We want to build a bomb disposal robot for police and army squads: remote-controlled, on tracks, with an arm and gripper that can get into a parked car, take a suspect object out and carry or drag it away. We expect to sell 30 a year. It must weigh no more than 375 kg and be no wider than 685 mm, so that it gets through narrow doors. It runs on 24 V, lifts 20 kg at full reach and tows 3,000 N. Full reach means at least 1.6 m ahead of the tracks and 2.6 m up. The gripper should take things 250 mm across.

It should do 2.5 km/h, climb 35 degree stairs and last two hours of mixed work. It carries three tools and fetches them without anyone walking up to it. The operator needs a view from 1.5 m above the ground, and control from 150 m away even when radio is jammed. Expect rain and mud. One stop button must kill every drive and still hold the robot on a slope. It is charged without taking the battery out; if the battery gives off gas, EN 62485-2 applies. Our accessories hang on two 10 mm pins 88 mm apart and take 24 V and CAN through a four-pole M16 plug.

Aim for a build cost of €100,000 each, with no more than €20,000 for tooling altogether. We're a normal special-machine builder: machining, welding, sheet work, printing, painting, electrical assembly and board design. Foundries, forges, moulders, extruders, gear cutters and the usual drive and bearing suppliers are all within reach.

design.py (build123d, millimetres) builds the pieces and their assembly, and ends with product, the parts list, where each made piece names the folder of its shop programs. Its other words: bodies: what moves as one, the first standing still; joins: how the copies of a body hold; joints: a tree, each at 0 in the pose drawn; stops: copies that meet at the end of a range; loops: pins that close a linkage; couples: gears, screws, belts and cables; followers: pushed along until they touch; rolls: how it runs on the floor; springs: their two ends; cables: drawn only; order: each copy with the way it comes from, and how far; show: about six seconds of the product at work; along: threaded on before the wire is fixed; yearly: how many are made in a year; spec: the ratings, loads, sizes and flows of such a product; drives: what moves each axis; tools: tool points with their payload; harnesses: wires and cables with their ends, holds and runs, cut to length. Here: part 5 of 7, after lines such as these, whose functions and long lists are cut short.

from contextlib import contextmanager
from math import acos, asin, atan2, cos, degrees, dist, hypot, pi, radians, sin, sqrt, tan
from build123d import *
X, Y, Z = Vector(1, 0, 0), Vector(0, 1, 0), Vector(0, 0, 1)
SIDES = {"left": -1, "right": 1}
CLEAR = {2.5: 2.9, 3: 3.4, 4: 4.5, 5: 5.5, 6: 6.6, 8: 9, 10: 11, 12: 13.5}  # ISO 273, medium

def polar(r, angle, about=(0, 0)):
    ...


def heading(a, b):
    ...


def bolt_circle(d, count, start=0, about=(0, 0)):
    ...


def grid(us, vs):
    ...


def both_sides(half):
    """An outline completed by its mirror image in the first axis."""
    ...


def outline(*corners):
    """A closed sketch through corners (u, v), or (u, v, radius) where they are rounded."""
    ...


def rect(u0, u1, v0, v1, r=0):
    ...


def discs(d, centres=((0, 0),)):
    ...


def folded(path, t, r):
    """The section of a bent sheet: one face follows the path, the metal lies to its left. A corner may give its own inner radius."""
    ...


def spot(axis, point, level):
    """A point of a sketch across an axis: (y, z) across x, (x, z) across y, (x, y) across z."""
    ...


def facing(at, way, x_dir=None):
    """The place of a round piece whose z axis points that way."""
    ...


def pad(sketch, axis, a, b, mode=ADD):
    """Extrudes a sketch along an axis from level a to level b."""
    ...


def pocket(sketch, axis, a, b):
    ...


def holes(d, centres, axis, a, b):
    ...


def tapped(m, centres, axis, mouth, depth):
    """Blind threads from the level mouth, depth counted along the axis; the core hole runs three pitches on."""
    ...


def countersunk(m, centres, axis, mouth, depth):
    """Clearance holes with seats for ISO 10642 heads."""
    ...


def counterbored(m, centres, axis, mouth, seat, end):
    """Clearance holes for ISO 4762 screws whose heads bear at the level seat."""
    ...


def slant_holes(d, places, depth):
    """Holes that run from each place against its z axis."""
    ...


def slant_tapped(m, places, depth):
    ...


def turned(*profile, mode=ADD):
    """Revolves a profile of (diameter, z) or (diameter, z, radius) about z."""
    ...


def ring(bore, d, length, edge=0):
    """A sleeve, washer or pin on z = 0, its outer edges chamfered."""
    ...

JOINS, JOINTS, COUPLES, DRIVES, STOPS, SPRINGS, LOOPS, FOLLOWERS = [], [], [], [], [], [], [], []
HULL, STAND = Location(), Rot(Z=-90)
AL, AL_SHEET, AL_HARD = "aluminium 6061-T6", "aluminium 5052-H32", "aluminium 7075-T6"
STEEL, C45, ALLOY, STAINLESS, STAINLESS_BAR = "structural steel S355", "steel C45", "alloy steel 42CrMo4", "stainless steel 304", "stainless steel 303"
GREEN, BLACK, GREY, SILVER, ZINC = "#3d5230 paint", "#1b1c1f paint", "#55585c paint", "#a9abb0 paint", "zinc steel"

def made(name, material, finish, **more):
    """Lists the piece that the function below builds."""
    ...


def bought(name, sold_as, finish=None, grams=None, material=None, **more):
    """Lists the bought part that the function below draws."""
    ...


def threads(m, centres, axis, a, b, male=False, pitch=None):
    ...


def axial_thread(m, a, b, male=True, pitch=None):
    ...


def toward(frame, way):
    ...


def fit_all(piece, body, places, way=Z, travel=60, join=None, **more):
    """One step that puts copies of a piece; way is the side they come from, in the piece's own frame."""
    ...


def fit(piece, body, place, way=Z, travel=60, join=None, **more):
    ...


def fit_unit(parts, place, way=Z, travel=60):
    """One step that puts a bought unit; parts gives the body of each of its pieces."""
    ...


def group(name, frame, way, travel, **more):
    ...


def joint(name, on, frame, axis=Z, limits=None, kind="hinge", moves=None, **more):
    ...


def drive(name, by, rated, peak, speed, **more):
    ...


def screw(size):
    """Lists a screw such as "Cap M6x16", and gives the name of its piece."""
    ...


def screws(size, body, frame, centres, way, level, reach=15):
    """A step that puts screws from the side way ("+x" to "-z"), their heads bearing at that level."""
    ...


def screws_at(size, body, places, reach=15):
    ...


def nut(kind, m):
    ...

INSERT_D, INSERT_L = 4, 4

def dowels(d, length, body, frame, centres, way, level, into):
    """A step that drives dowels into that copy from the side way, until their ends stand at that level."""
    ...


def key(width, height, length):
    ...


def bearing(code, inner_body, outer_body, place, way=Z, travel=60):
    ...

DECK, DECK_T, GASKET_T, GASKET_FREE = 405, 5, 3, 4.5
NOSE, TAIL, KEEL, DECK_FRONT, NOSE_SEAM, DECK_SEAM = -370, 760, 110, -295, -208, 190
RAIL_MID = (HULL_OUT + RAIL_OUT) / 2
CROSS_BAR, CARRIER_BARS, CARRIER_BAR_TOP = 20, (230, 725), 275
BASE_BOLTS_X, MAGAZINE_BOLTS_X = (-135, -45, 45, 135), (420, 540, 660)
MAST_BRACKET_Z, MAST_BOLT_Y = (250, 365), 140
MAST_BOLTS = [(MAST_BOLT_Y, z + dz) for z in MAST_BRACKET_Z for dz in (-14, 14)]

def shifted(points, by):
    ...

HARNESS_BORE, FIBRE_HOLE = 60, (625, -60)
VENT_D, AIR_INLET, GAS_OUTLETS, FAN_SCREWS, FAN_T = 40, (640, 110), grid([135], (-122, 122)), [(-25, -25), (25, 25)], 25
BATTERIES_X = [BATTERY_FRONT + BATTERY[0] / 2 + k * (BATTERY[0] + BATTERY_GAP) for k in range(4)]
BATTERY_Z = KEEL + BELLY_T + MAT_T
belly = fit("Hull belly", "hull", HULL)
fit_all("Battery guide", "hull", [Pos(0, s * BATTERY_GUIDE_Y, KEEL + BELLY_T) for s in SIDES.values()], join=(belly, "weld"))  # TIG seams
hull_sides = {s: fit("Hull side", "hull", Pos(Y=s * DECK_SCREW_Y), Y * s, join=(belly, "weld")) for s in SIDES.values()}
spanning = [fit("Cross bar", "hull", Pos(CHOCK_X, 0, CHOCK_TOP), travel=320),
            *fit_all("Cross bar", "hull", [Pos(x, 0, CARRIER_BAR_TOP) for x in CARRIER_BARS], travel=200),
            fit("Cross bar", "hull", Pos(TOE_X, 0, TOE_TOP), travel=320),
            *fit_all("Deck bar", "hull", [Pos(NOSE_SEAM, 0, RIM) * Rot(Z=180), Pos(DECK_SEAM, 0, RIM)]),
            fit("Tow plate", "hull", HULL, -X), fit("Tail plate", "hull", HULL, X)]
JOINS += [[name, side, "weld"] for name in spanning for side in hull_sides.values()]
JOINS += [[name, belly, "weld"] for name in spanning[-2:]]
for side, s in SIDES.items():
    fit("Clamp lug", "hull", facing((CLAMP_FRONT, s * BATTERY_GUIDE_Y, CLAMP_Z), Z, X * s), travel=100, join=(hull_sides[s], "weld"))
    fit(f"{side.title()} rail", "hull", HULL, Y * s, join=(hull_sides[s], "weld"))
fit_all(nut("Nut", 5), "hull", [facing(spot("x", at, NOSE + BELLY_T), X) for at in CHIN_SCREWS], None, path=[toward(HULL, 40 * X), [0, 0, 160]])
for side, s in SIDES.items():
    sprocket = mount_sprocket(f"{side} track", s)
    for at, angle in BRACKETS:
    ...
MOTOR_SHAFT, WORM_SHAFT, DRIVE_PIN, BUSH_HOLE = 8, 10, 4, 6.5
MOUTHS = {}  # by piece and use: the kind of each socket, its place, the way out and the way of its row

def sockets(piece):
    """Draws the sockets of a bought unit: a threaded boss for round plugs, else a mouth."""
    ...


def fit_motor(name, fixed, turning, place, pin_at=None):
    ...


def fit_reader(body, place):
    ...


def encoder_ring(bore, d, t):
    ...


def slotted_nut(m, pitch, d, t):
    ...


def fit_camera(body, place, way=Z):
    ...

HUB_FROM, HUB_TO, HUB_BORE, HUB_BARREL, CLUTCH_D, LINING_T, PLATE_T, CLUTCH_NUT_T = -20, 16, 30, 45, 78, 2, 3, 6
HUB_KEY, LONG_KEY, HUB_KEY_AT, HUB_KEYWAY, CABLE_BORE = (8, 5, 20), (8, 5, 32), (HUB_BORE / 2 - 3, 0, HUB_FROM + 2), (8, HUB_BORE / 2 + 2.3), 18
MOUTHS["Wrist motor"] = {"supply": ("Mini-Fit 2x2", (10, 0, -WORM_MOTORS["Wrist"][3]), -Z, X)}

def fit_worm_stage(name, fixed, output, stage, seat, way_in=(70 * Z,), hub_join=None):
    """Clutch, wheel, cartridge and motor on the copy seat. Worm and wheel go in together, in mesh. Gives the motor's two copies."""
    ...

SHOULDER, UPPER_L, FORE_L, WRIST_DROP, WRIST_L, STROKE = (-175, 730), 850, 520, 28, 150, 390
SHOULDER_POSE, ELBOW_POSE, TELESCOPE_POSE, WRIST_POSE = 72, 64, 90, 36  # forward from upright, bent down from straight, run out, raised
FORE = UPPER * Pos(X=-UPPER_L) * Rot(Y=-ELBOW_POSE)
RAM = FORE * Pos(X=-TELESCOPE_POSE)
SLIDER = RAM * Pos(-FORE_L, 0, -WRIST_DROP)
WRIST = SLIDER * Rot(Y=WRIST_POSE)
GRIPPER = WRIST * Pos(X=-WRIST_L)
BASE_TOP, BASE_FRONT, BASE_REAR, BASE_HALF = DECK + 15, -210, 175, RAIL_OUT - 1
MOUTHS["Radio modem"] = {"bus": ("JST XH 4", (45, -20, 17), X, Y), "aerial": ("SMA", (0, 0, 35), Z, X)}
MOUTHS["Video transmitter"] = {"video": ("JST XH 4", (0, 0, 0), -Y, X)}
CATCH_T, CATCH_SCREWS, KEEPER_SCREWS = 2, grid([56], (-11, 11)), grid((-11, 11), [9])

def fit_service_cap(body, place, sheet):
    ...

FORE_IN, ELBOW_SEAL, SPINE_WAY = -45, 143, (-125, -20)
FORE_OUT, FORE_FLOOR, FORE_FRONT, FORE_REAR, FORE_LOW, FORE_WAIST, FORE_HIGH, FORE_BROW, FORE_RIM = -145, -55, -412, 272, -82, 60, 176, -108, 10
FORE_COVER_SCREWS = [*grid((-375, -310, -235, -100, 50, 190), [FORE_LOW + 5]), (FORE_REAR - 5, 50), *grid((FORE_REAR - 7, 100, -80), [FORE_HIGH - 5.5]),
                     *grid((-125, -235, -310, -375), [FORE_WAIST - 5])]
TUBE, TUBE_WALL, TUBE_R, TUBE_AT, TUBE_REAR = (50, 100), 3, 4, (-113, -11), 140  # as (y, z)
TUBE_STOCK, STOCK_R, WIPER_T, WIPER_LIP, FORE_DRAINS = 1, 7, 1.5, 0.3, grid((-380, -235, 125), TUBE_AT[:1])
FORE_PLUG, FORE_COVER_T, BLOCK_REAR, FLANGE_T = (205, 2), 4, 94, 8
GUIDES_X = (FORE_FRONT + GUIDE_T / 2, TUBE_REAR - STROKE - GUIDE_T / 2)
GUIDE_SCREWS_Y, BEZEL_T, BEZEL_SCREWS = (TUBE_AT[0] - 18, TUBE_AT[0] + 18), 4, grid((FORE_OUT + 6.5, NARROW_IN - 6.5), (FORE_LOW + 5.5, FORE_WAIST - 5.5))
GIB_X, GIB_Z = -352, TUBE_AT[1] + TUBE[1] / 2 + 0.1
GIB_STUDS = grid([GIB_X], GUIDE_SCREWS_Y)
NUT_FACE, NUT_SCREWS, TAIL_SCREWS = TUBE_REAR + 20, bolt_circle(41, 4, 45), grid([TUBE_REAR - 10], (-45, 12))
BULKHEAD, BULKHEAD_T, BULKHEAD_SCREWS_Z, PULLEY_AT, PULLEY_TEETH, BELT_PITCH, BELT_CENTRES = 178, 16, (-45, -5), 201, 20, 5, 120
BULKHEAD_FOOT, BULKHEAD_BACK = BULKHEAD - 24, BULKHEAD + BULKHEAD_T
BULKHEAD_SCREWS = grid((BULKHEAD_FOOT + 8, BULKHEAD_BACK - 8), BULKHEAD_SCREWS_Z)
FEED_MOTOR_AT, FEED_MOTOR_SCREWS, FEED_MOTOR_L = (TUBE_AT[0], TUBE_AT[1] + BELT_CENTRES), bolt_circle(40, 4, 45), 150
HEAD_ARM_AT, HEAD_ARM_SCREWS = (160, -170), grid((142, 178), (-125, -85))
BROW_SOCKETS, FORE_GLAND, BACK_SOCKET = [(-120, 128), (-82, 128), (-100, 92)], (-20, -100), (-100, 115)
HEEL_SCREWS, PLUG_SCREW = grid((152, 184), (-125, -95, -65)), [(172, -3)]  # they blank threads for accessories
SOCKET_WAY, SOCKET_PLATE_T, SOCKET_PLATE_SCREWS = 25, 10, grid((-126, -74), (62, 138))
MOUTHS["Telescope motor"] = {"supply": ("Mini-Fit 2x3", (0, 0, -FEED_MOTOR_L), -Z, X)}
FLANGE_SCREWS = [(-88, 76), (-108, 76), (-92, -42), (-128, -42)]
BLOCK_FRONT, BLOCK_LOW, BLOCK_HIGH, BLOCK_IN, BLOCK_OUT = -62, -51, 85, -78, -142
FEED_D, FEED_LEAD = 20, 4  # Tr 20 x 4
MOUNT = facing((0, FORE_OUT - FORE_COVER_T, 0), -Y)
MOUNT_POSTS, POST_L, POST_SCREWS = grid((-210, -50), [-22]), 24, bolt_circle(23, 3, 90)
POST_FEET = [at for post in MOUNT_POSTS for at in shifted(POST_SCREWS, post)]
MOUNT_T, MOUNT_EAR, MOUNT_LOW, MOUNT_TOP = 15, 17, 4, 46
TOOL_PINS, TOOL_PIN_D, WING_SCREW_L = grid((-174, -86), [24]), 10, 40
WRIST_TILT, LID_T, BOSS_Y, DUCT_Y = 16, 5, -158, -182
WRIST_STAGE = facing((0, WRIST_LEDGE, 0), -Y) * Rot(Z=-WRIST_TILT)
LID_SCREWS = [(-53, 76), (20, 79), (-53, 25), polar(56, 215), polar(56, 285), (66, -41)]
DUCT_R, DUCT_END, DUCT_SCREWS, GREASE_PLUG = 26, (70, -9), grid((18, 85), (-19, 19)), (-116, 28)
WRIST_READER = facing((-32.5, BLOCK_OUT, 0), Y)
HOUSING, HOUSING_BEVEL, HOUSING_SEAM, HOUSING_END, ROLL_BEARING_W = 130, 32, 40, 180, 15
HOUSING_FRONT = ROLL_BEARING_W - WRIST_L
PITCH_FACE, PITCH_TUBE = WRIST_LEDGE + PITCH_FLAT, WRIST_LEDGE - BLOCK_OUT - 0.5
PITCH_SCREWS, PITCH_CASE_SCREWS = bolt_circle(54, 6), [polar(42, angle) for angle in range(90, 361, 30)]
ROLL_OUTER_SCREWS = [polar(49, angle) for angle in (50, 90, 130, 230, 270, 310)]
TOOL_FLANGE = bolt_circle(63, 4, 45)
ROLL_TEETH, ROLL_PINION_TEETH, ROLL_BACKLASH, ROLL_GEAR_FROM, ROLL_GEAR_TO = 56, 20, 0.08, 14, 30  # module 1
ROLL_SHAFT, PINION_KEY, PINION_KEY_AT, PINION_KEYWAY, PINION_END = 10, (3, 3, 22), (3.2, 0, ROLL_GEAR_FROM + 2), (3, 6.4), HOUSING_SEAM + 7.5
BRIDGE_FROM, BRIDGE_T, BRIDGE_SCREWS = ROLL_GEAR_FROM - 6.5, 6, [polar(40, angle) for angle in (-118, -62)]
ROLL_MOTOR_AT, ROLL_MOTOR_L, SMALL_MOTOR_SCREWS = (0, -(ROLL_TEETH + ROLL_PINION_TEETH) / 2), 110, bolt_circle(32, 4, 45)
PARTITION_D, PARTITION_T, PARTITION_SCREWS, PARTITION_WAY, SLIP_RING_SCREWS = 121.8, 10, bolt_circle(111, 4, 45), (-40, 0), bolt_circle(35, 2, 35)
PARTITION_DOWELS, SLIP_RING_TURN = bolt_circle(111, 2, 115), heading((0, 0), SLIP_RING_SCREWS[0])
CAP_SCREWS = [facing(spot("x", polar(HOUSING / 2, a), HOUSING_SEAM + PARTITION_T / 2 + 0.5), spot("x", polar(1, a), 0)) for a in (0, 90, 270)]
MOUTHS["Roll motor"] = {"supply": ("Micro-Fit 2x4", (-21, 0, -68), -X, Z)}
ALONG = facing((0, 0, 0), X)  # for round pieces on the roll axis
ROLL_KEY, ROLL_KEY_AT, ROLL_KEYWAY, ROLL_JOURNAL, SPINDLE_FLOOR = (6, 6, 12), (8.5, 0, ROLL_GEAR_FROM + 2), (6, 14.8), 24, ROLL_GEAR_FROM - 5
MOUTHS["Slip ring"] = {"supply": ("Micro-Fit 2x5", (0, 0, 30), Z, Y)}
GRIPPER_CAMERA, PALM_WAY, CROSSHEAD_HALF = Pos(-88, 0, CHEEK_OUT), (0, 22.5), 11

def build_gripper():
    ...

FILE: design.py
def build_wrist():
    axis, pinion_axis = WRIST * ALONG, WRIST * ALONG * Pos(*ROLL_MOTOR_AT)
    housing = fit("Wrist housing", "wrist", axis)
    _, output, shaft = fit_unit({"Wrist reducer case": "telescope", "Wrist reducer output": "wrist", "Wrist reducer input": "wrist input"}, SLIDER * WRIST_STAGE)
    screws("Cap M8x30", "wrist", SLIDER * WRIST_STAGE, PITCH_SCREWS, "+z", PITCH_FACE + 18)
    fit(key(*HUB_KEY), "wrist input", SLIDER * WRIST_STAGE * Pos(HUB_KEY_AT), X)
    joint("wrist input", "telescope", SLIDER * WRIST_STAGE)
    COUPLES.append({"follows": "wrist input", "drive": "wrist", "ratio": -25, "between": [shaft, output], "unit": True})
    joint("wrist roll", "wrist", axis * Pos(Z=7.5 - WRIST_L))
    with group("gripper", axis, -Z, 200):
        bush = build_gripper()
        fit_unit({"Roll bearing outer": "wrist", "Roll bearing inner": "wrist roll"}, axis * Pos(Z=-WRIST_L), Z, 120)
        spindle = fit("Roll spindle", "wrist roll", axis, Z, 120)
        screws("Cap M6x50", "wrist roll", axis, TOOL_FLANGE, "+z", HOUSING_FRONT + 8)
        fit(key(*ROLL_KEY), "wrist roll", axis * Pos(ROLL_KEY_AT), X)
        gear = fit("Roll gear", "wrist roll", axis, join=(spindle, "press"))
        fit("Circlip", "wrist roll", axis * Pos(Z=ROLL_GEAR_TO), join=(spindle, "snap"))
        JOINS.append([bearing("6902", "wrist roll", "wrist", axis * Pos(Z=HOUSING_SEAM))[0], spindle, "press"])
    screws("Cap M5x20", "wrist", axis, ROLL_OUTER_SCREWS, "-z", 6 - WRIST_L)
    fit_camera("wrist roll", GRIPPER * GRIPPER_CAMERA)
    back = HOUSING_SEAM + PARTITION_T
    with group("roll drive", axis, Z, 60):
        fit("Wrist partition", "wrist", axis)
        drive("wrist roll", fit_motor("Roll", "wrist", "roll pinion", pinion_axis * Pos(Z=back) * Rot(X=180)), 50, 62, 60, brake=True)
        screws("Sunk M3x16", "wrist", pinion_axis, SMALL_MOTOR_SCREWS, "-z", HOUSING_SEAM)
        fit(key(*PINION_KEY), "roll pinion", pinion_axis * Pos(PINION_KEY_AT), X, 80)
        pinion = fit("Roll pinion", "roll pinion", pinion_axis, -Z)
        screws("Set M4x4", "roll pinion", pinion_axis, [(0, ROLL_GEAR_TO + 5)], "-x", -4 - ROLL_SHAFT / 2)
        fit("Pinion bridge", "wrist", axis, -Z)
        screws("Cap M5x40", "wrist", axis, BRIDGE_SCREWS, "-z", BRIDGE_FROM)
    dowels(6, 16, "wrist", axis, PARTITION_DOWELS, "+z", back, housing)
    screws("Sunk M4x20", "wrist", axis, PARTITION_SCREWS, "+z", back, ROLL_MOTOR_L)
    wire_gripper(axis, bush)
    with group("slip ring", axis, Z, 60):
        rotor = fit_unit({"Slip ring": "wrist", "Slip ring rotor": "wrist roll"}, axis * Pos(Z=back))[1]
        JOINS.append([fit("Rotor sleeve", "wrist roll", axis * Pos(Z=back - 22), -Z, join=(rotor, "press")), spindle, "press"])
    screws("Cap M3x10", "wrist", axis, SLIP_RING_SCREWS, "+z", back + 3)
    joint("roll pinion", "wrist", pinion_axis * Pos(Z=back))
    COUPLES.append({"follows": "roll pinion", "drive": "wrist roll", "ratio": -ROLL_TEETH / ROLL_PINION_TEETH, "between": [pinion, gear]})


def build_wrist_block():
    stage = SLIDER * WRIST_STAGE
    joint("wrist", "telescope", stage, Z, (WRIST_POSE - 95, WRIST_POSE + 120))
    block = fit("Wrist block", "telescope", SLIDER)
    with group("wrist", stage, -Z, 110):
        build_wrist()
    screws("Sunk M5x20", "telescope", stage, PITCH_CASE_SCREWS, "+z", HUB_FROM)
    drive("wrist", fit_worm_stage("Wrist", "telescope", "wrist input", stage, block, hub_join=("Wrist reducer input-1", "press")), 200, 245, 15, brake=True)
    fit(encoder_ring(29.05, 51, 5), "wrist", stage * Pos(Z=HUB_TO + 1), join=("Wrist reducer output-1", "glue"))
    with group("wrist lid", stage, Z, 40):
        fit("Wrist lid", "telescope", SLIDER)
        fit_reader("telescope", SLIDER * WRIST_READER)
    screws("Button M5x12", "telescope", SLIDER, LID_SCREWS, "-y", BLOCK_OUT - LID_T)
    fit("Grease plug", "telescope", SLIDER * facing(spot("x", GREASE_PLUG, BLOCK_FRONT), -X), travel=20)


def build_telescope():
    feed, motor_axis = FORE * ALONG * Pos(*TUBE_AT), FORE * ALONG * Pos(*FEED_MOTOR_AT)
    joint("telescope", "elbow", feed * Pos(Z=GUIDES_X[1]), -Z, (-TELESCOPE_POSE, STROKE - TELESCOPE_POSE), "slide")
    with group("telescope", FORE, -Y, 110):
        tube = fit("Slider tube", "telescope", RAM)
        fit("Slider flange", "telescope", SLIDER, -X, join=(tube, "weld"))
        fit("Cable duct", "telescope", SLIDER_DUCT, None, join=(tube, "glue"), path=[toward(RAM, 420 * X)])
        with group("wrist block", FORE, -X, 160):
            build_wrist_block()
        screws("Sunk M6x20", "telescope", SLIDER, FLANGE_SCREWS, "+x", BLOCK_REAR + FLANGE_T)
        fit("Slider bezel", "elbow", FORE, X, 580)
        fit("Slider wiper", "elbow", FORE, X, 580)
        guides = [fit("Slider guide", "elbow", FORE * Pos(X=x), X, 580) for x in GUIDES_X]
        tail = fit("Slider tail", "telescope", RAM, X, join=(tube, "glue"))
        for way, s in (("-y", -1), ("+y", 1)):
            screws("Sunk M4x12", "telescope", RAM, TAIL_SCREWS, way, TUBE_AT[0] + s * TUBE[0] / 2)
        lead_nut = fit("Lead nut", "telescope", feed * Pos(Z=NUT_FACE - TELESCOPE_POSE))
        fit_all("Nut sleeve", "telescope", [feed * Pos(*at, NUT_FACE - TELESCOPE_POSE) for at in NUT_SCREWS])
        screws("Cap M4x20", "telescope", feed, NUT_SCREWS, "+z", NUT_FACE - TELESCOPE_POSE + 8)
        spindle = fit("Lead screw", "lead screw", feed, Z, 480)
        with group("bulkhead", feed, Z, 50):
            wall = fit("Forearm bulkhead", "elbow", FORE)
            unit = fit_motor("Telescope", "elbow", "telescope motor", motor_axis * Pos(Z=BULKHEAD))
            screws("Cap M4x20", "elbow", motor_axis, FEED_MOTOR_SCREWS, "+z", BULKHEAD + BULKHEAD_T - 5)
        JOINS.append([bearing("3200", "lead screw", "elbow", feed * Pos(Z=BULKHEAD + 2))[1], wall, "press"])
        fit(slotted_nut(10, 0.75, 18, 4), "lead screw", feed * Pos(Z=BULKHEAD_BACK))
        fit("Bearing retainer", "elbow", feed)
        screws("Button M4x12", "elbow", feed, NUT_SCREWS, "+z", BULKHEAD_BACK + 3)
        seats = {"lead screw": feed * Pos(Z=PULLEY_AT), "telescope motor": motor_axis * Pos(Z=PULLEY_AT + 13) * Rot(X=180)}  # a flange on each side of the belt
        pulleys = [fit("Pulley", "lead screw", seats["lead screw"])]
        belt = fit("Belt", "elbow", seats["lead screw"])
        pulleys.insert(0, fit("Pulley", "telescope motor", seats["telescope motor"], -Z))
        for body, place in (("telescope motor", motor_axis), ("lead screw", feed)):
            screws("Set M4x8", body, seats[body], [(0, 15.5)], "+x", 11)
            joint(body, "elbow", place * Pos(Z=BULKHEAD + 9))
    screws("Sunk M6x20", "elbow", FORE, BULKHEAD_SCREWS, "+y", FORE_IN)
    for way, z in (("-z", FORE_LOW), ("+z", FORE_WAIST)):
        screws("Button M5x20", "elbow", FORE, grid(GUIDES_X, GUIDE_SCREWS_Y), way, z)
    fit("Slider gib", "elbow", FORE, -Y)
    screws("Set M6x25", "elbow", FORE, GIB_STUDS, "+z", GIB_Z + 6 + 25)
    fit_all(nut("Nut", 6), "elbow", [FORE * Pos(*at, FORE_WAIST) for at in GIB_STUDS])
    screws("Sunk M4x12", "elbow", FORE, BEZEL_SCREWS, "-x", FORE_FRONT - BEZEL_T)
    COUPLES.append({"follows": "lead screw", "drive": "telescope", "ratio": 360 / FEED_LEAD, "between": [spindle, lead_nut]})
    COUPLES.append({"follows": "telescope motor", "drive": "lead screw", "between": pulleys, "belt": belt})
    STOPS.append({"joint": "telescope", "at": STROKE - TELESCOPE_POSE, "between": [tail, guides[1]]})
    drive("telescope", unit, 2000, 2600, 40)
    fit_all("Capped socket", "elbow", [FORE * facing(spot("x", at, FORE_BROW), -X) for at in BROW_SOCKETS])
    fit("Socket plate", "elbow", FORE, X)
    screws("Sunk M4x20", "elbow", FORE, SOCKET_PLATE_SCREWS, "+x", FORE_REAR + SOCKET_PLATE_T)
    fit("Capped socket", "elbow", FORE * facing(spot("x", BACK_SOCKET, FORE_REAR + SOCKET_PLATE_T), X))


def close_forearm():
    mount = FORE * MOUNT
    fit("Wrist cap", "wrist", WRIST * ALONG, Z, 130)
    screws_at("Button M4x10", "wrist", [WRIST * CAP_SCREWS[0]])
    screws_at("Button M4x10", "wrist", [WRIST * CAP_SCREWS[1]])
    screws_at("Button M4x10", "wrist", [WRIST * CAP_SCREWS[2]])
    fit("Wrist duct", "telescope", SLIDER, -Y)
    screws("Button M4x35", "telescope", SLIDER, DUCT_SCREWS, "-y", DUCT_Y)
    with group("forearm cover", mount, Z, 40):
        fit("Forearm cover", "elbow", FORE)
        fit_all("Mount post", "elbow", [mount * Pos(at) for at in MOUNT_POSTS])
        screws("Sunk M5x16", "elbow", mount, POST_FEET, "-z", -FORE_COVER_T)
        fit_service_cap("elbow", mount * Pos(*FORE_PLUG) * Rot(Z=90), FORE_COVER_T)
    screws("Button M5x12", "elbow", mount, FORE_COVER_SCREWS, "+z", 0)
    screws("Button M5x6", "elbow", mount, PLUG_SCREW, "+z", 0)
    screws("Button M5x10", "elbow", FORE, HEEL_SCREWS, "-z", FORE_LOW)
    fit("Mount plate", "elbow", mount)
    screws("Sunk M8x30", "elbow", mount, MOUNT_POSTS, "+z", POST_L + MOUNT_T)
    fit_all("Wing screw", "elbow", [mount * facing((x, z + TOOL_PIN_D / 2 + WING_SCREW_L, POST_L + MOUNT_T / 2), Y) for x, z in TOOL_PINS])


# ---------------------------------------------------------------- pan-tilt camera heads; z = 0 is the underside of the socket

SOCKET_H, SPIGOT_D, NECK_D, NECK_TOP, FORK_FOOT, FORK_BASE, FORK_HALF, FORK_ARM, FORK_DEEP, TILT_Z = 28, 30, 48, 70, 74, 48, 59, 12, 54, 224
FORK_COVER_T, FORK_COVER_SCREWS, FORK_DISC_SCREWS = 2, grid((-21, 21), (FORK_FOOT + 8, 155, TILT_Z + 4)), bolt_circle(36, 6)
SOCKET_SCREWS, PAN_SCREWS, TILT_SCREWS, KNOB_ANGLES = bolt_circle(46, 3, 30), bolt_circle(32, 6, 30), bolt_circle(16, 3, 90), (-55, -125)
POD_D, POD_FRONT, POD_BACK, LAMPS, LAMP_FRONT, TILT_D, TILT_L = 90, -72, 42, grid((-21, 21), [60]), -68, 34, 40
POD_SIDE, POD_INLET, POD_GLAND_Z, ZOOM_L = FORK_HALF - FORK_ARM - 1, (12, -34), -34, 48
LAMP_D, LAMP_BACK, LAMP_SCREW, ZOOM_D, ZOOM_SCREW, TILT_COLLAR_D, TILT_CASE_SCREWS = 34, 8, 22, 40, 18, 42, (24.5, 32.5)  # screws: along each unit's axis
LAMP_SCREWS, LAMP_SEAT, TILT_SEAT = [(LAMP_FRONT + 2 + LAMP_SCREW, y) for y, _ in LAMPS], LAMPS[0][1] + LAMP_D / 2 + 2.5, TILT_COLLAR_D / 2 - 0.5
DOME_SPIGOT_D, DOME_SPIGOT_L = POD_D - 8.3, 12
DOME_SCREWS = [facing((*polar(POD_D / 2, angle), -DOME_SPIGOT_L / 2), (*polar(1, angle), 0), Z) for angle in (90, 210, 330)]
DOME_INSERTS = [place * Pos(Z=(DOME_SPIGOT_D - POD_D) / 2) for place in DOME_SCREWS]
MOUTHS["Pan drive"] = {"bus": ("M8 8", (-NECK_D / 2 - 7, 0, 44), -X, Y)}
MOUTHS["Zoom camera"] = {use: (f"JST XH {ways}", (x, y, ZOOM_L), Z, X) for use, ways, x, y in (("bus", 7, -6, 0), ("tilt", 4, -6, -10), ("left", 2, -9, 10), ("right", 2, 0, 10))}
PAN_DRIVE = "hollow-shaft servo actuator 48 mm with CAN driver and 8-way slip ring, 24 V, 3 N m"
TILT_DRIVE = "servo actuator 34 mm with CAN driver, 24 V, 2 N m"


@made("Head socket", AL, BLACK)
def make_head_socket():
    with BuildPart() as socket:
        turned((SPIGOT_D, 0), (60, 0), (60, SOCKET_H - 1.5), (57, SOCKET_H), (SPIGOT_D + 2, SOCKET_H), (SPIGOT_D, SOCKET_H - 1))
        counterbored(5, SOCKET_SCREWS, "z", SOCKET_H, SOCKET_H - 7, 0)
        slant_holes(6, [facing((*polar(30, a), SOCKET_H / 2), (*polar(1, a), 0), Z) for a in KNOB_ANGLES], 20)
    return socket.part


@bought("Pan drive", PAN_DRIVE, BLACK, 260, "aluminium")
def make_pan_drive():
    with BuildPart() as case:
        turned((0, 3), (SPIGOT_D - 0.1, 3), (SPIGOT_D - 0.1, SOCKET_H), (NECK_D, SOCKET_H), (NECK_D, NECK_TOP), (42.2, NECK_TOP), (42.2, NECK_TOP - 10), (0, NECK_TOP - 10))
        sockets("Pan drive")
    return case.part


@bought("Pan output", PAN_DRIVE, "steel", 60, "aluminium", threads=threads(4, PAN_SCREWS, "z", FORK_FOOT, FORK_FOOT - 10))
def make_pan_output():
    with BuildPart() as flange:
        pad(discs(42), "z", NECK_TOP - 10, FORK_FOOT)
        holes(4, PAN_SCREWS, "z", FORK_FOOT - 10, FORK_FOOT)
    return flange.part


def fork_outline():
    half = FORK_DEEP / 2
    return outline((-half, FORK_FOOT), (half, FORK_FOOT), (half, TILT_Z + half, half), (-half, TILT_Z + half, half))


@made("Fork cover", AL_SHEET, BLACK)
def make_fork_cover():
    with BuildPart() as cover:
        pad(fork_outline() - discs(20.5, [(0, TILT_Z)]), "y", FORK_HALF, FORK_HALF + FORK_COVER_T)
        countersunk(3, FORK_COVER_SCREWS, "y", FORK_HALF + FORK_COVER_T, -FORK_COVER_T)
    return cover.part


@made("Fork disc", AL_SHEET, BLACK)
def make_fork_disc():
    with BuildPart() as disc:
        add(ring(14, 48, FORK_COVER_T))
        countersunk(3, FORK_DISC_SCREWS, "z", FORK_COVER_T, -FORK_COVER_T)
    return disc.part


@made("Camera fork", AL, BLACK)
def make_camera_fork():
    half, inside, floor = FORK_DEEP / 2, FORK_HALF - FORK_ARM, FORK_FOOT + FORK_BASE
    with BuildPart() as fork:
        pad(fork_outline(), "y", -FORK_HALF, FORK_HALF)
        pocket(rect(-inside, inside, floor, 2 * TILT_Z, 11), "x", -half, half)
        holes(14, [(0, 0)], "z", FORK_FOOT, floor)
        counterbored(4, PAN_SCREWS, "z", floor, FORK_FOOT + 22, FORK_FOOT)
        counterbored(3, shifted(TILT_SCREWS, (0, TILT_Z)), "y", FORK_HALF, FORK_HALF - 4, 0)
        holes(12, [(0, TILT_Z)], "y", -FORK_HALF, 0)
        tapped(3, FORK_DISC_SCREWS, "z", floor, -7)
        for s in SIDES.values():
            tapped(3, FORK_COVER_SCREWS, "y", s * FORK_HALF, -s * 7)
    return fork.part


@made("Trunnion", STAINLESS_BAR, "stainless steel")
def make_trunnion():
    with BuildPart() as pin:
        turned((0, -22), (11, -22), (11.9, -21.5), (11.9, -FORK_ARM), (12.04, 1 - FORK_ARM), (12.04, 0), (20, 0), (20, 1), (18, 2), (0, 2))
    return pin.part


@made("Camera pod", "PA12", BLACK)
def make_camera_pod():
    """About the tilt axis."""
    with BuildPart() as barrel:
        turned((0, POD_FRONT), (52, POD_FRONT), (POD_D, POD_FRONT + 24, 10), (POD_D, POD_BACK), (0, POD_BACK))
    with BuildPart() as pod:
        pad(discs(LAMP_D + 6, LAMPS), "x", LAMP_FRONT, LAMP_BACK)
        fillet(pod.edges().group_by(Axis.X)[-1], 6)
        pad(rect(-24, 24, 30, 62), "x", LAMP_FRONT + 15, LAMP_BACK - 8)
        add(ALONG * barrel.part)
        holes(POD_D - 8, [(0, 0)], "x", POD_FRONT + 28, POD_BACK)
        pad(discs(TILT_COLLAR_D), "y", -37, -POD_SIDE)
        pad(discs(TILT_COLLAR_D), "y", 19, POD_SIDE)
        holes(ZOOM_D + 0.2, [(0, 0)], "x", POD_FRONT, POD_FRONT + 30)
        holes(LAMP_D + 0.2, LAMPS, "x", LAMP_FRONT, LAMP_FRONT + 32)
        holes(30, LAMPS, "x", LAMP_FRONT, LAMP_BACK - 4)
        pocket(rect(LAMP_BACK - 26, LAMP_BACK - 11, -18, 18, 4), "z", 28, 58)  # the lamps' leads
        holes(TILT_D + 0.2, [(0, 0)], "y", 0, POD_SIDE)
        holes(12.3, [(0, 0)], "y", -POD_SIDE, 0)
        holes(BUSH_HOLE, [POD_INLET], "z", -POD_D, 0)
        counterbored(3, [(POD_FRONT + ZOOM_SCREW, 0)], "z", -POD_D / 2, -ZOOM_D / 2 - 5, 0)
        for centres, axis, seat in ((grid(TILT_CASE_SCREWS, [0]), "x", TILT_SEAT), (LAMP_SCREWS, "z", LAMP_SEAT)):
            holes(7.2, centres, axis, seat, seat + 2)
            countersunk(3, centres, axis, seat, -5)
        slant_holes(CLEAR[3], [ALONG * Pos(Z=POD_BACK) * place for place in DOME_SCREWS], 5)
    return pod.part


@made("Pod dome", "PA12", BLACK)
def make_pod_dome():
    """With it off, camera, lamps and tilt drive are unplugged and come out."""
    with BuildPart() as dome:
        turned((POD_D - 21, -DOME_SPIGOT_L), (DOME_SPIGOT_D - 2, -DOME_SPIGOT_L), (DOME_SPIGOT_D, 1 - DOME_SPIGOT_L), (DOME_SPIGOT_D, 0), (POD_D, 0), (POD_D, 34, 28), (0, 34), (0, 31),
               (POD_D - 13, 31, 24), (POD_D - 13, 4), (POD_D - 21, 0))
        slant_holes(INSERT_D, DOME_INSERTS, 8)
    return dome.part


@bought("Zoom camera", "zoom camera module 40 mm, sealed front glass, O-ring on its barrel, 24 V 4 W", "#20262e plastic", 110, "glass and aluminium",
        threads=threads(3, [(0, ZOOM_SCREW)], "y", -ZOOM_D / 2, 7 - ZOOM_D / 2))
def make_zoom_camera():
    with BuildPart() as module:
        turned((0, 3), (30, 3), (34, 0), (ZOOM_D, 0), (ZOOM_D, ZOOM_L), (0, ZOOM_L))
        holes(3, [(0, ZOOM_SCREW)], "y", -ZOOM_D / 2, 7 - ZOOM_D / 2)
        sockets("Zoom camera")
    return module.part


@bought("Spot lamp", "LED spot module 34 mm, sealed, O-ring on its barrel, 24 V 3 W", "chrome", 35, "glass and aluminium", threads=threads(3, [(0, LAMP_SCREW)], "y", LAMP_D / 2, LAMP_D / 2 - 7))
def make_spot_lamp():
    with BuildPart() as lamp:
        add(ring(0, LAMP_D, 30, 1))
        holes(3, [(0, LAMP_SCREW)], "y", LAMP_D / 2, LAMP_D / 2 - 7)
    return lamp.part


@bought("Tilt drive", TILT_DRIVE, BLACK, 120, "aluminium", threads=threads(3, grid([0], TILT_CASE_SCREWS), "x", -TILT_D / 2, 6 - TILT_D / 2))
def make_tilt_drive():
    with BuildPart() as case:
        turned((0, POD_SIDE - TILT_L), (TILT_D, POD_SIDE - TILT_L), (TILT_D, POD_SIDE), (24.2, POD_SIDE), (24.2, POD_SIDE - 10), (0, POD_SIDE - 10))
        holes(3, grid([0], TILT_CASE_SCREWS), "x", -TILT_D / 2, 6 - TILT_D / 2)
    return case.part


@bought("Tilt output", TILT_DRIVE, "steel", 20, "aluminium", threads=threads(3, TILT_SCREWS, "z", POD_SIDE + 1, POD_SIDE - 8))
def make_tilt_output():
    with BuildPart() as flange:
        pad(discs(24), "z", POD_SIDE - 10, POD_SIDE + 1)
        holes(3, TILT_SCREWS, "z", POD_SIDE - 8, POD_SIDE + 1)
    return flange.part


def build_head(name, on, seat, clamp, clamp_l, clock=0):
    """Two copies of clamp, a knob or a screw of that length, lock the head's spigot in its socket."""
    pan, tilt, pivot = f"{name} pan", f"{name} tilt", seat * Pos(Z=TILT_Z)
    fit("Head socket", on, seat)
    screws("Cap M5x30", on, seat, SOCKET_SCREWS, "+z", SOCKET_H - 7)
    joint(pan, on, seat * Pos(Z=NECK_TOP), Z, (-180, 180))  # a full turn, through the drive's slip ring
    joint(tilt, pan, pivot, Y, (-90, 90))
    with group(f"{name} head", seat, Z, 40):
        drive(pan, fit_unit({"Pan drive": on, "Pan output": pan}, seat * Rot(Z=clock)), 3, 5, 45)
        fork = fit("Camera fork", pan, seat)
        screws("Cap M4x30", pan, seat, PAN_SCREWS, "+z", FORK_FOOT + 22)
        fit("Fork disc", pan, seat * Pos(Z=FORK_FOOT + FORK_BASE), travel=150)
        screws("Sunk M3x8", pan, seat, FORK_DISC_SCREWS, "+z", FORK_FOOT + FORK_BASE + FORK_COVER_T)
        with group(f"{name} pod", seat, Z, 90):
            fit("Camera pod", tilt, pivot)
            fit("Zoom camera", tilt, pivot * ALONG * Pos(Z=POD_FRONT), -Z)
            screws("Cap M3x10", tilt, pivot, [(POD_FRONT + ZOOM_SCREW, 0)], "-z", -ZOOM_D / 2 - 5)
            fit_all("Spot lamp", tilt, [pivot * ALONG * Pos(*at, LAMP_FRONT + 2) for at in LAMPS], -Z)
            screws("Sunk M3x8", tilt, pivot, LAMP_SCREWS, "+z", LAMP_SEAT)
            unit = fit_unit({"Tilt drive": tilt, "Tilt output": pan}, pivot * facing((0, 0, 0), Y, -X))
            screws("Sunk M3x8", tilt, pivot, grid(TILT_CASE_SCREWS, [0]), "+x", TILT_SEAT)
        screws("Cap M3x16", pan, pivot, TILT_SCREWS, "+y", FORK_HALF - 4)
        fit("Trunnion", pan, pivot * facing((0, -FORK_HALF, 0), -Y), join=(fork, "press"))
        for place in (seat, seat * Rot(Z=180)):
            fit("Fork cover", pan, place, Y)
            screws("Sunk M3x8", pan, place, FORK_COVER_SCREWS, "+y", FORK_HALF + FORK_COVER_T)
        wire_head(name, seat)
        back = pivot * ALONG * Pos(Z=POD_BACK)
        with group(f"{name} dome", back, Z, 60):  # it lies on non-setting sealant, which is not drawn
            dome = fit("Pod dome", tilt, back)
            for place in DOME_INSERTS:
                fit("Insert M3", tilt, back * place, travel=10, join=(dome, "press"))
        for place in DOME_SCREWS:
            screws_at("Button M3x8", tilt, [back * place])
        drive(tilt, unit[::-1], 2, 3, 45)
    for angle in KNOB_ANGLES:
        fit(clamp, on, seat * facing((*polar(SPIGOT_D / 2 - 0.05 + clamp_l, angle), SOCKET_H / 2), (*polar(1, angle), 0), Z))


HEAD_ARM_T = 25
ELBOW_HEAD = FORE * Pos(*HEAD_ARM_AT, FORE_HIGH + HEAD_ARM_T)


@made("Head arm", AL, BLACK)
def make_head_arm():
    x, y = HEAD_ARM_AT
    with BuildPart() as arm:
        pad(outline((x - 32, y - 32, 20), (x + 32, y - 32, 20), (x + 32, -72, 4), (x - 32, -72, 4)), "z", FORE_HIGH, FORE_HIGH + HEAD_ARM_T)
        counterbored(6, HEAD_ARM_SCREWS, "z", FORE_HIGH + HEAD_ARM_T, FORE_HIGH + 15, FORE_HIGH)
        tapped(5, shifted(SOCKET_SCREWS, HEAD_ARM_AT), "z", FORE_HIGH + HEAD_ARM_T, -11)
    return arm.part


# ---------------------------------------------------------------- mast, about its own axis

MAST, MAST_W, MAST_WALL, MAST_FOOT, MAST_TOP, RISER_W, RISER_FOOT, RISER_TOP, MAST_PLATE = Pos(810, 186), 60, 3, 170, 992, 50, 410, 1040, 10
MAST_STROKE, LIFT_TOP, MAST_INLET_Z, MAST_WIPER_Z, MAST_DRAINS = 400, 740, 195, MAST_TOP + 2.5, grid((-20, 20), (-20, 20))
MAST_HEAD = MAST * Pos(Z=RISER_TOP + MAST_PLATE)
MAST_LIFT = "tubular linear actuator 24 V, 300 N, 25 mm/s, 400 stroke, self-locking, with limit switches"
CHAIN_W, CHAIN_H, CHAIN_R, CHAIN_PITCH, CHAIN_FROM, CHAIN_BEND = 34, 15, 18, 20, 880, 520
CHAIN_X = (MAST_W + CHAIN_H) / 2
MAST_EYE, CHAIN_SCREWS = (CHAIN_X + 2 * CHAIN_R, 0), grid((-11, 11), [CHAIN_FROM + 8])
CHAIN_END_SCREWS = grid(MAST_EYE[:1], (-22, 22))
CHAIN = "energy chain 34 x 15, bend radius 18, pitch 20, 47 links, with end brackets"


def square(width, r):
    return rect(-width / 2, width / 2, -width / 2, width / 2, r)


@made("Mast tube", AL, BLACK)
def make_mast_tube():
    with BuildPart() as tube:
        pad(square(MAST_W, 4) - square(MAST_W - 2 * MAST_WALL, 1), "z", MAST_FOOT, MAST_TOP)
        holes(BUSH_HOLE, [(0, MAST_INLET_Z)], "y", -MAST_W, 0)
        holes(3, CHAIN_SCREWS, "x", 0, MAST_W)
    return tube.part


@made("Mast riser", AL, BLACK)
def make_mast_riser():
    with BuildPart() as tube:
        pad(square(RISER_W, 4) - square(RISER_W - 2 * MAST_WALL, 1), "z", RISER_FOOT, RISER_TOP)
    return tube.part


@made("Mast bush", "PA12", "#8d8f92 plastic")
def make_mast_bush():
    with BuildPart() as bush:
        pad(square(MAST_W - 2 * MAST_WALL - 0.2, 1.5), "z", MAST_TOP - 150, MAST_TOP)
        pad(square(MAST_W + 2, 4), "z", MAST_TOP, MAST_TOP + 6)
        pocket(square(RISER_W + 0.8, 4), "z", MAST_TOP - 150, MAST_TOP + 6)
        pocket(square(RISER_W + 7, 5), "z", MAST_WIPER_Z, MAST_WIPER_Z + WIPER_T)
    return bush.part


@made("Mast wiper", "rubber EPDM", "black rubber")
def make_mast_wiper():  # it is folded into the groove of the bush
    with BuildPart() as wiper:
        pad(square(RISER_W + 7, 5) - square(RISER_W - 2 * WIPER_LIP, 4 - WIPER_LIP), "z", MAST_WIPER_Z, MAST_WIPER_Z + WIPER_T)
    return wiper.part


@made("Mast foot", AL, BLACK)
def make_mast_foot():
    with BuildPart() as foot:
        pad(square(MAST_W, 4) - discs(CLEAR[8]) - discs(8.5, MAST_DRAINS), "z", MAST_FOOT - 8, MAST_FOOT)
    return foot.part


@made("Mast crown", AL, BLACK)
def make_mast_crown():
    with BuildPart() as crown:
        pad(rect(-32, MAST_EYE[0] + 12, -32, 32, 8) - discs(5, SOCKET_SCREWS) - discs(12, [MAST_EYE]) - discs(4, CHAIN_END_SCREWS), "z", RISER_TOP, RISER_TOP + MAST_PLATE)
        countersunk(8, [(0, 0)], "z", RISER_TOP + MAST_PLATE, -MAST_PLATE)
    return crown.part


@made("Mast bracket", AL, BLACK)
def make_mast_bracket():
    with BuildPart() as bracket:
        pad(rect(MAST_BOLT_Y - 14, MAST.position.Y + 22, -28, 28, 5) - discs(CLEAR[8], grid([MAST_BOLT_Y], (-14, 14))), "x", TAIL, MAST.position.X - MAST_W / 2)
    return bracket.part


@bought("Mast actuator", MAST_LIFT, "aluminium", 1100, "aluminium", threads=axial_thread(8, MAST_FOOT, MAST_FOOT + 14, False))
def make_mast_actuator():
    with BuildPart() as case:
        turned((8, MAST_FOOT), (38, MAST_FOOT), (38, LIFT_TOP), (20.1, LIFT_TOP), (20.1, 290), (0, 290), (0, MAST_FOOT + 14), (8, MAST_FOOT + 14))
    return case.part


@bought("Mast actuator rod", MAST_LIFT, "chrome", 350, "stainless steel", threads=axial_thread(8, RISER_TOP, RISER_TOP - 16, False))
def make_mast_actuator_rod():
    with BuildPart() as ram:
        turned((0, 290), (20, 290), (20, RISER_TOP), (8, RISER_TOP), (8, RISER_TOP - 16), (0, RISER_TOP - 16))
    return ram.part


def chain_leg(x, top):
    """Side bands from the bend up, with two cross bars to each link."""
    pad(rect(x - CHAIN_H / 2, x + CHAIN_H / 2, -CHAIN_W / 2, CHAIN_W / 2) - rect(x - 5.5, x + 5.5, -13, 13), "z", CHAIN_BEND, top)
    pocket(Sketch() + [rect(-13, 13, z, z + CHAIN_PITCH / 2) for z in range(CHAIN_BEND + 5, top - 15, CHAIN_PITCH)], "x", x - CHAIN_H / 2, x + CHAIN_H / 2)


@bought("Energy chain", CHAIN, "#2b2c2f plastic", material="PA6")
def make_energy_chain():  # its bend rolls up with the mast; drawn as a fixed and a moving half
    with BuildPart() as chain:
        revolve(Pos(Z=CHAIN_BEND) * (rect(MAST_W / 2, MAST_W / 2 + CHAIN_H, -CHAIN_W / 2, CHAIN_W / 2) - rect(CHAIN_X - 5.5, CHAIN_X + 5.5, -13, 13)), Axis((CHAIN_X + CHAIN_R, 0, CHAIN_BEND), -Y), 180)
        chain_leg(CHAIN_X, CHAIN_FROM)
        pad(rect(-CHAIN_W / 2, CHAIN_W / 2, CHAIN_FROM, CHAIN_FROM + 16) - discs(CLEAR[3], CHAIN_SCREWS), "x", MAST_W / 2, MAST_W / 2 + 3.3)
    return chain.part


@bought("Energy chain end", CHAIN, "#2b2c2f plastic", material="PA6")
def make_energy_chain_end():
    x = MAST_EYE[0]
    with BuildPart() as chain:
        chain_leg(x, RISER_TOP - 3)
        pad(rect(x - CHAIN_H / 2, x + CHAIN_H / 2, -28, 28) - discs(11, [MAST_EYE]) - discs(CLEAR[4], CHAIN_END_SCREWS), "z", RISER_TOP - 3, RISER_TOP)
    return chain.part

def build_mast():
    with group("mast", HULL, X, 60):
        tube = fit("Mast tube", "hull", MAST)
        fit("Mast foot", "hull", MAST, -Z, join=(tube, "weld"))
        fit_all("Mast bracket", "hull", [Pos(Z=z) for z in MAST_BRACKET_Z], -X, join=(tube, "weld"))
        drive("mast", fit_unit({"Mast actuator": "hull", "Mast actuator rod": "mast"}, MAST, Z, 860), 300, 450, 25)
        screws("Cap M8x20", "hull", MAST, [(0, 0)], "-z", MAST_FOOT - 8)
        fit("Mast wiper", "hull", MAST, join=(fit("Mast bush", "hull", MAST, Z, 240, join=(tube, "glue")), "snap"), travel=80)
        with group("riser", MAST, Z, 660):
            riser = fit("Mast riser", "mast", MAST)
            fit("Mast crown", "mast", MAST, join=(riser, "weld"))
        screws("Sunk M8x25", "mast", MAST, [(0, 0)], "+z", RISER_TOP + MAST_PLATE)
    screws("Cap M8x30", "hull", HULL, MAST_BOLTS, "+x", MAST.position.X - MAST_W / 2)
    fit_unit({"Energy chain": "hull", "Energy chain end": "mast"}, MAST, X)
    screws("Button M3x6", "hull", MAST, CHAIN_SCREWS, "+x", MAST_W / 2 + 3.3)
    screws("Cap M4x10", "mast", MAST, CHAIN_END_SCREWS, "-z", RISER_TOP - 3)
    joint("mast", "hull", MAST * Pos(Z=MAST_TOP), Z, (0, MAST_STROKE), "slide")
    build_head("mast", "mast", MAST_HEAD, screw("Set M6x16"), 16, 180)


# ---------------------------------------------------------------- tool magazine, with the fibre drum under its hood

MAGAZINE_TOP, HOOD_FRONT, HOOD_REAR, HOOD_HALF, HOOD_T, HOOD_SIDE_T = DECK + 6, 351, 596, 190, 2, 4
HOOD = [(HOOD_REAR, 596), (500, 700, 105), (HOOD_FRONT, 545, 20), (HOOD_FRONT, MAGAZINE_TOP)]
HOOD_SLOPE = heading(HOOD[2], HOOD[1])
HOOD_HANDLE, HANDLE_SCREWS = facing(spot("y", polar(96, HOOD_SLOPE, HOOD[2]), 0), spot("y", polar(1, HOOD_SLOPE + 90), 0)), grid([-13], (-35, 35))
PIER_REAR, PIER_IN, PIER_T, SHELF_Z, SHELF_T = 682, 70, 8, 528, 8
PIER_EYE, PIER_STUD, EYELET_D = (100, 485), (100, 440), 14  # as (y, z)
BACK_X, BACK_FEET, BACK_HEAD = PIER_REAR - PIER_T / 2, (110, 170), 100  # the pier backs' screws
BACK_FOOT_SCREWS, BACK_HEAD_SCREWS = (grid([BACK_X], [s * y for s in SIDES.values() for y in ys]) for ys in (BACK_FEET, [BACK_HEAD]))
MAGAZINE_BOLTS = grid(MAGAZINE_BOLTS_X, (-RAIL_MID - 4, RAIL_MID + 4))
TOOL_PLACES, TOOL_FOOT, TOOL_SLOPE, TOOL_GUIDE, TOOL_SLOT, RIB_Y = (-17, 0, 17), (742, 562), 46, (205, 128), (150, 36), 44  # round the turret's axis
TOOL_FACE = facing(spot("y", TOOL_FOOT, 0), spot("y", polar(1, 90 - TOOL_SLOPE), 0), spot("y", polar(1, 180 - TOOL_SLOPE), 0))  # x runs up the guide
TOOL_SCREWS_X = (35, 140)
DRUM_AT, DRUM_SCREWS = (480, 505), grid((420, 540), (-120, 120))
MOUTHS["Fibre drum"] = {"bus": ("M8 8", (562, -120, 423), X, Y)}


@made("Magazine base", AL_SHEET, BLACK)
def make_magazine_base():
    with BuildPart() as base:
        pad(outline(*both_sides([(HOOD_FRONT - 8, BASE_HALF, 4), (700, BASE_HALF, 4), (TAIL - 4, 165, 4)])) - discs(30, [FIBRE_HOLE]) - discs(60, [AIR_INLET]), "z", DECK, MAGAZINE_TOP)
        holes(CLEAR[6], MAGAZINE_BOLTS, "z", DECK, MAGAZINE_TOP)
        countersunk(6, DRUM_SCREWS + HOSE_RAIL_SCREWS, "z", DECK, 6)
        countersunk(4, BACK_FOOT_SCREWS, "z", DECK, 6)
    return base.part


FOOT_WASHER_T = 1.6


@bought("Foot washer", "large washer ISO 7093, 6.4 x 18 x 1.6", "stainless steel", material="stainless steel")
def make_foot_washer():
    return ring(6.4, 18, FOOT_WASHER_T)


@made("Hood side", AL_SHEET, BLACK)
def make_hood_side():
    with BuildPart() as side:
        pad(outline(*[(x, z, *[r + HOOD_T for r in bend]) for x, z, *bend in HOOD], (HOOD_REAR, MAGAZINE_TOP)), "y", -HOOD_SIDE_T / 2, HOOD_SIDE_T / 2)
    return side.part


@made("Hood skin", AL_SHEET, BLACK)
def make_hood_skin():
    with BuildPart() as skin:
        pad(folded(HOOD, HOOD_T, 0), "y", -HOOD_HALF, HOOD_HALF)
        slant_holes(CLEAR[5], [HOOD_HANDLE * Pos(at) for at in HANDLE_SCREWS], HOOD_T)
    return skin.part


@bought("Hood handle", "stainless folding bail handle 120 x 55, sprung flat", "stainless steel", material="stainless steel")
def make_hood_handle():  # drawn folded, as one solid
    with BuildPart() as handle:
        pad(rect(-20, 6, -50, 50, 3) - discs(CLEAR[5], HANDLE_SCREWS), "z", 0, CATCH_T)
        pad(outline((-6, CATCH_T), (6, CATCH_T), (6, 13, 5.5), (-6, 13, 5.5)), "y", -42, 42)
        sweep(Plane.XZ * discs(7, [(0, 7)]), Pos(Z=7) * rect(0, 55, -60, 60, 14).wire())
    return handle.part


PIER_SCREWS, HOOD_BLOCK, PULL_KNOB_Z = (615, 665), (40, 20, 40), 30
HOOD_BLOCKS = [Pos(HOOD_FRONT - 3, s * (BASE_HALF - HOOD_BLOCK[1] / 2), MAGAZINE_TOP) for s in SIDES.values()]


@made("Hood block", AL, BLACK)
def make_hood_block():
    with BuildPart() as block:
        Box(*HOOD_BLOCK, align=(Align.MIN, Align.CENTER, Align.MIN))
        tapped(6, [(0, PULL_KNOB_Z)], "x", 0, 14)
    return block.part


@bought("Pull knob", "stainless mushroom knob 25 with an M6 x 12 stud", "stainless steel", material="stainless steel", threads=axial_thread(6, 0, -12))
def make_pull_knob():
    with BuildPart() as knob:
        turned((0, -12), (6, -12), (6, 0), (12, 0), (12, 17, 3), (25, 21), (25, 26, 3), (0, 26))
    return knob.part


@made("Magazine pier", AL_SHEET, BLACK)
def make_magazine_pier():
    with BuildPart() as pier:
        pad(rect(HOOD_REAR + 2, PIER_REAR, MAGAZINE_TOP, SHELF_Z), "y", -PIER_T / 2, PIER_T / 2)
        tapped(4, grid(PIER_SCREWS, [0]), "z", SHELF_Z, -14)
    return pier.part


@made("Pier back", AL_SHEET, BLACK)
def make_pier_back():
    """Drawn for the right pier, and turned round for the left. Both come off for the drum to slide out."""
    with BuildPart() as back:
        pad(rect(PIER_IN, HOOD_HALF - PIER_T / 2, MAGAZINE_TOP, SHELF_Z) - discs(EYELET_D, [PIER_EYE]) - discs(6, [PIER_STUD]), "x", -PIER_T / 2, PIER_T / 2)
        tapped(4, grid([0], BACK_FEET), "z", MAGAZINE_TOP, 15)
        tapped(4, [(0, BACK_HEAD)], "z", SHELF_Z, -14)
    return back.part


@bought("Fibre eyelet", "flanged ceramic eyelet 8 x 14 x 10", "#d5d7dc plastic", 4, "ceramic")
def make_fibre_eyelet():  # the fibre leaves the drum through either pier
    with BuildPart() as eyelet:
        turned((8, -PIER_T, 1), (EYELET_D - 0.2, -PIER_T), (EYELET_D - 0.2, 0), (18, 0), (18, 2, 1), (8, 2, 2))
    return eyelet.part


@made("Magazine shelf", AL_SHEET, BLACK)
def make_magazine_shelf():
    with BuildPart() as shelf:
        pad(outline(*both_sides([(HOOD_REAR + 2, 200, 4), (580, 200, 4), (580, 245, 8), (672, 270, 8), (722, 110, 30)])) - discs(CLEAR[4], grid(PIER_SCREWS, (-HOOD_HALF, HOOD_HALF)) + BACK_HEAD_SCREWS), "z", SHELF_Z, SHELF_Z + SHELF_T)
    return shelf.part


@made("Guide rib", AL_SHEET, BLACK)
def make_guide_rib():
    foot, slope = SHELF_Z + SHELF_T, 180 - TOOL_SLOPE
    low, high = polar(15, slope, TOOL_FOOT), polar(160, slope, TOOL_FOOT)
    with BuildPart() as rib:
        pad(outline((640, foot), (705, foot), low, high, polar(18, slope + 90, high), (640, 640, 6)) - outline((656, foot + 16, 5), (706, foot + 16, 5), (656, 612, 5)), "y", -PIER_T / 2, PIER_T / 2)
        slant_tapped(4, [TOOL_FACE * Pos(X=x) for x in TOOL_SCREWS_X], 8)
    return rib.part


@made("Tool guide", AL, "aluminium")
def make_tool_guide():
    (length, width), (deep, slot) = TOOL_GUIDE, TOOL_SLOT
    with BuildPart() as guide:
        pad(outline(*both_sides([(0, width / 2, 3), (length, width / 2, 3), (length, slot / 2 + 6, 2), (length - 20, slot / 2, 10), (length - deep, slot / 2, slot / 2)])), "z", 0, 6)
        countersunk(4, grid(TOOL_SCREWS_X, (-RIB_Y, RIB_Y)), "z", 6, -6)
    return guide.part


@bought("Fibre drum", "optical fibre drum with rewinder and a modem for CAN and video, 200 m, 24 V", "#4b4f57 paint", 5200, "aluminium", threads=threads(6, DRUM_SCREWS, "z", MAGAZINE_TOP, MAGAZINE_TOP + 12))
def make_fibre_drum():
    with BuildPart() as drum:
        pad(discs(120, [DRUM_AT]), "y", -112, 112)
        for s in SIDES.values():
            pad(discs(165, [DRUM_AT]), "y", s * 102, s * 106)
            pad(outline((405, MAGAZINE_TOP), (555, MAGAZINE_TOP), (555, 430), (DRUM_AT[0], 590, 35), (405, 430)), "y", s * 112, s * 128)
        holes(6, DRUM_SCREWS, "z", MAGAZINE_TOP, MAGAZINE_TOP + 12)
        sockets("Fibre drum")
    return drum.part


HOSE_RAIL_X, HOSE_KNOBS, HOSE_SEAT, HOSE_D = 734, grid((-50, 138), [440]), (138, 478), 24
HOSE_RAIL_SCREWS = grid([HOSE_RAIL_X - 6], (-20, 110))
HOSE_WAY = [(HOSE_RAIL_X + 12, *HOSE_SEAT), (808, 80, 520), (778, -62, 571), (752, -220, 579)]
HOSE_LANYARD = [(Vector(HOSE_WAY[2]) - Z * HOSE_D / 2, -Z), ((PIER_REAR + 4, -PIER_STUD[0], PIER_STUD[1]), -X)]


@made("Hose rail", AL_SHEET, BLACK)
def make_hose_rail():
    with BuildPart() as rail:
        pad(rect(-66, 154, MAGAZINE_TOP, 454) - discs(6, HOSE_KNOBS), "x", HOSE_RAIL_X - 12, HOSE_RAIL_X)
        tapped(6, HOSE_RAIL_SCREWS, "z", MAGAZINE_TOP, 12)
    return rail.part


@made("Hose bracket", AL_SHEET, BLACK)
def make_hose_bracket():
    y, z = HOSE_SEAT
    with BuildPart() as bracket:
        pad(outline((-66, 426, 5), (y + 20, 426, 5), (y + 20, z + 20, 19), (y - 20, z + 20, 19), (y - 20, 454, 8), (-66, 454, 5)) - discs(CLEAR[6], HOSE_KNOBS) - discs(HOSE_D + 0.2, [HOSE_SEAT]), "x", HOSE_RAIL_X, HOSE_RAIL_X + 8)
    return bracket.part


@bought("Fibre hose", "gooseneck guide hose 24 x 440 for the fibre, with end ferrule", "#d5d7dc plastic", 240, "PVC and steel")
def make_fibre_hose():
    start = spot("x", HOSE_SEAT, HOSE_RAIL_X)
    with BuildPart() as hose:
        with BuildLine():
            stretch = Line(start, HOSE_WAY[0])
            for at in HOSE_WAY[1:]:
                stretch = TangentArc(stretch @ 1, at, tangent=stretch % 1)
        sweep(facing(start, X) * (discs(HOSE_D) - discs(12)))
        add(facing(stretch @ 1, stretch % 1) * Pos(Z=-38) * ring(16, HOSE_D + 7, 42, 2))
    return hose.part


def build_magazine():
    with group("hood", HULL, Z, 60):
        base = fit("Magazine base", "hull", HULL)
        skin = fit("Hood skin", "hull", HULL, join=(base, "weld"))
        for s in SIDES.values():
            JOINS.append([fit("Hood side", "hull", Pos(Y=s * (HOOD_HALF + HOOD_SIDE_T / 2)), Y * s, join=(base, "weld")), skin, "weld"])
            fit("Magazine pier", "hull", Pos(Y=s * HOOD_HALF), join=(base, "weld"))
        fit_all("Hood block", "hull", HOOD_BLOCKS, join=(base, "weld"))
        fit_all("Pull knob", "hull", [block * facing((0, 0, PULL_KNOB_Z), -X) for block in HOOD_BLOCKS], travel=20)
        fit("Hood handle", "hull", HOOD_HANDLE)
        screws("Button M5x12", "hull", HOOD_HANDLE, HANDLE_SCREWS, "+z", CATCH_T)
        fit_all(nut("Nut", 5), "hull", [HOOD_HANDLE * Pos(*at, -HOOD_T) * Rot(X=180) for at in HANDLE_SCREWS], travel=20)
        fit("Fibre drum", "hull", HULL, X, 300)
        for s in SIDES.values():
            back = fit("Pier back", "hull", Pos(X=BACK_X) * Rot(Z=90 - 90 * s))
            fit("Fibre eyelet", "hull", facing((PIER_REAR, s * PIER_EYE[0], PIER_EYE[1]), X), travel=20, join=(back, "glue"))
        screws("Sunk M4x20", "hull", HULL, BACK_FOOT_SCREWS, "-z", DECK)
        screws("Hex M6x10", "hull", HULL, [(s * PIER_STUD[0], PIER_STUD[1]) for s in SIDES.values()], "+x", PIER_REAR)  # for the hose's lanyard
        fit("Hose rail", "hull", HULL)
        screws("Sunk M6x16", "hull", HULL, DRUM_SCREWS + HOSE_RAIL_SCREWS, "-z", DECK)
    fit_all("Foot washer", "hull", [Pos(*at, MAGAZINE_TOP) for at in MAGAZINE_BOLTS])
    screws("Cap M6x20", "hull", HULL, MAGAZINE_BOLTS, "+z", MAGAZINE_TOP + FOOT_WASHER_T)
    with group("shelf", HULL, Z, 60):
        shelf = fit("Magazine shelf", "hull", HULL)
        fit_all("Guide rib", "hull", [Rot(Z=angle) * Pos(Y=y) for angle in TOOL_PLACES for y in (-RIB_Y, RIB_Y)], join=(shelf, "weld"))
    screws("Cap M4x20", "hull", HULL, grid(PIER_SCREWS, (-HOOD_HALF, HOOD_HALF)) + BACK_HEAD_SCREWS, "+z", SHELF_Z + SHELF_T)
    for angle in TOOL_PLACES:
        fit("Tool guide", "hull", Rot(Z=angle) * TOOL_FACE)
        screws("Sunk M4x12", "hull", Rot(Z=angle) * TOOL_FACE, grid(TOOL_SCREWS_X, (-RIB_Y, RIB_Y)), "+z", 6)
    with group("fibre guide", HULL, None, 0, path=[toward(HULL, 20 * X), [0, 0, 300]]):
        fit("Fibre hose", "hull", HULL, X, 20, (fit("Hose bracket", "hull", HULL), "glue"))
    fit_all("Star knob", "hull", [facing(spot("x", at, HOSE_RAIL_X + 8), X) for at in HOSE_KNOBS], travel=25)


# ---------------------------------------------------------------- supply and controls in the hull

CARRIER_Z, CARRIER_TOP = CARRIER_BAR_TOP + 10, CARRIER_BAR_TOP + 14
MAIN_BOARD, MAIN_BOARD_AT = (130, 116), (545, 0)
UNITS = {  # length, width, height, and where each stands on the carrier
    "Track amplifier": ((130, 84, 34), [(455, -120), (455, 120)]), "Contactor": ((50, 56, 44), [(285, 10)]),
    "Fuse holder": ((56, 60, 44), [(268, -87)]), "Distributor": ((96, 116, 34), [(415, 0)]), "Battery junction": ((40, 104, 50), [(285, 98)]),
    "Return diode": ((50, 24, 44), []), "Radio modem": ((90, 64, 30), [])}
STUDS = {"Track amplifier": {"A": (-52, -14), "B": (-52, 14), "VM": (-28, 0), "GND": (-3, 0)}, "Contactor": {"in": (0, -15), "out": (0, 15)}, "Fuse holder": {"in": (-17, 0), "out": (17, 0), "charge": (10, -22)},
         "Battery junction": {"+": (0, -36), "-": (4, 8)}, "Return diode": {"cathode": (-15, 0), "anode": (15, 0)},
         "Distributor": {"VM": (-37, 25), "GND": (-37, 47), "arm VM": (-37, 0), "arm GND": (-37, -16), "turret VM": (-37, -32), "turret GND": (-37, -48), "control GND": (37, -18), "auxiliary VM": (37, 4), "auxiliary GND": (37, 21),
                         **{f"{side} {net}": (x, 42 * s) for side, s in SIDES.items() for net, x in (("VM", 12), ("GND", 37))}}}
MOTOR_WAYS, RETURN_DIODE = grid([335], (-120, 120)), Pos(230, 10, CARRIER_TOP) * Rot(Z=90)
MOUTHS["Battery junction"] = {k: ("SB50", (-20, 24 * k - 36, 28), -X, Z) for k in range(len(BATTERIES_X))}
MOUTHS["Track amplifier"] = {"brake": ("JST XH 6", (-65, 0, 22), -X, Y), "bus": ("JST XH 5", (65, 0, 22), X, Y)}
BATTERIES, POLES = [Pos(x, 0, BATTERY_Z) for x in BATTERIES_X], {"-": (-23, 120), "+": (23, 120)}


def unit_screws(name):
    return grid([s * (UNITS[name][0][0] / 2 + 6) for s in SIDES.values()], [0])
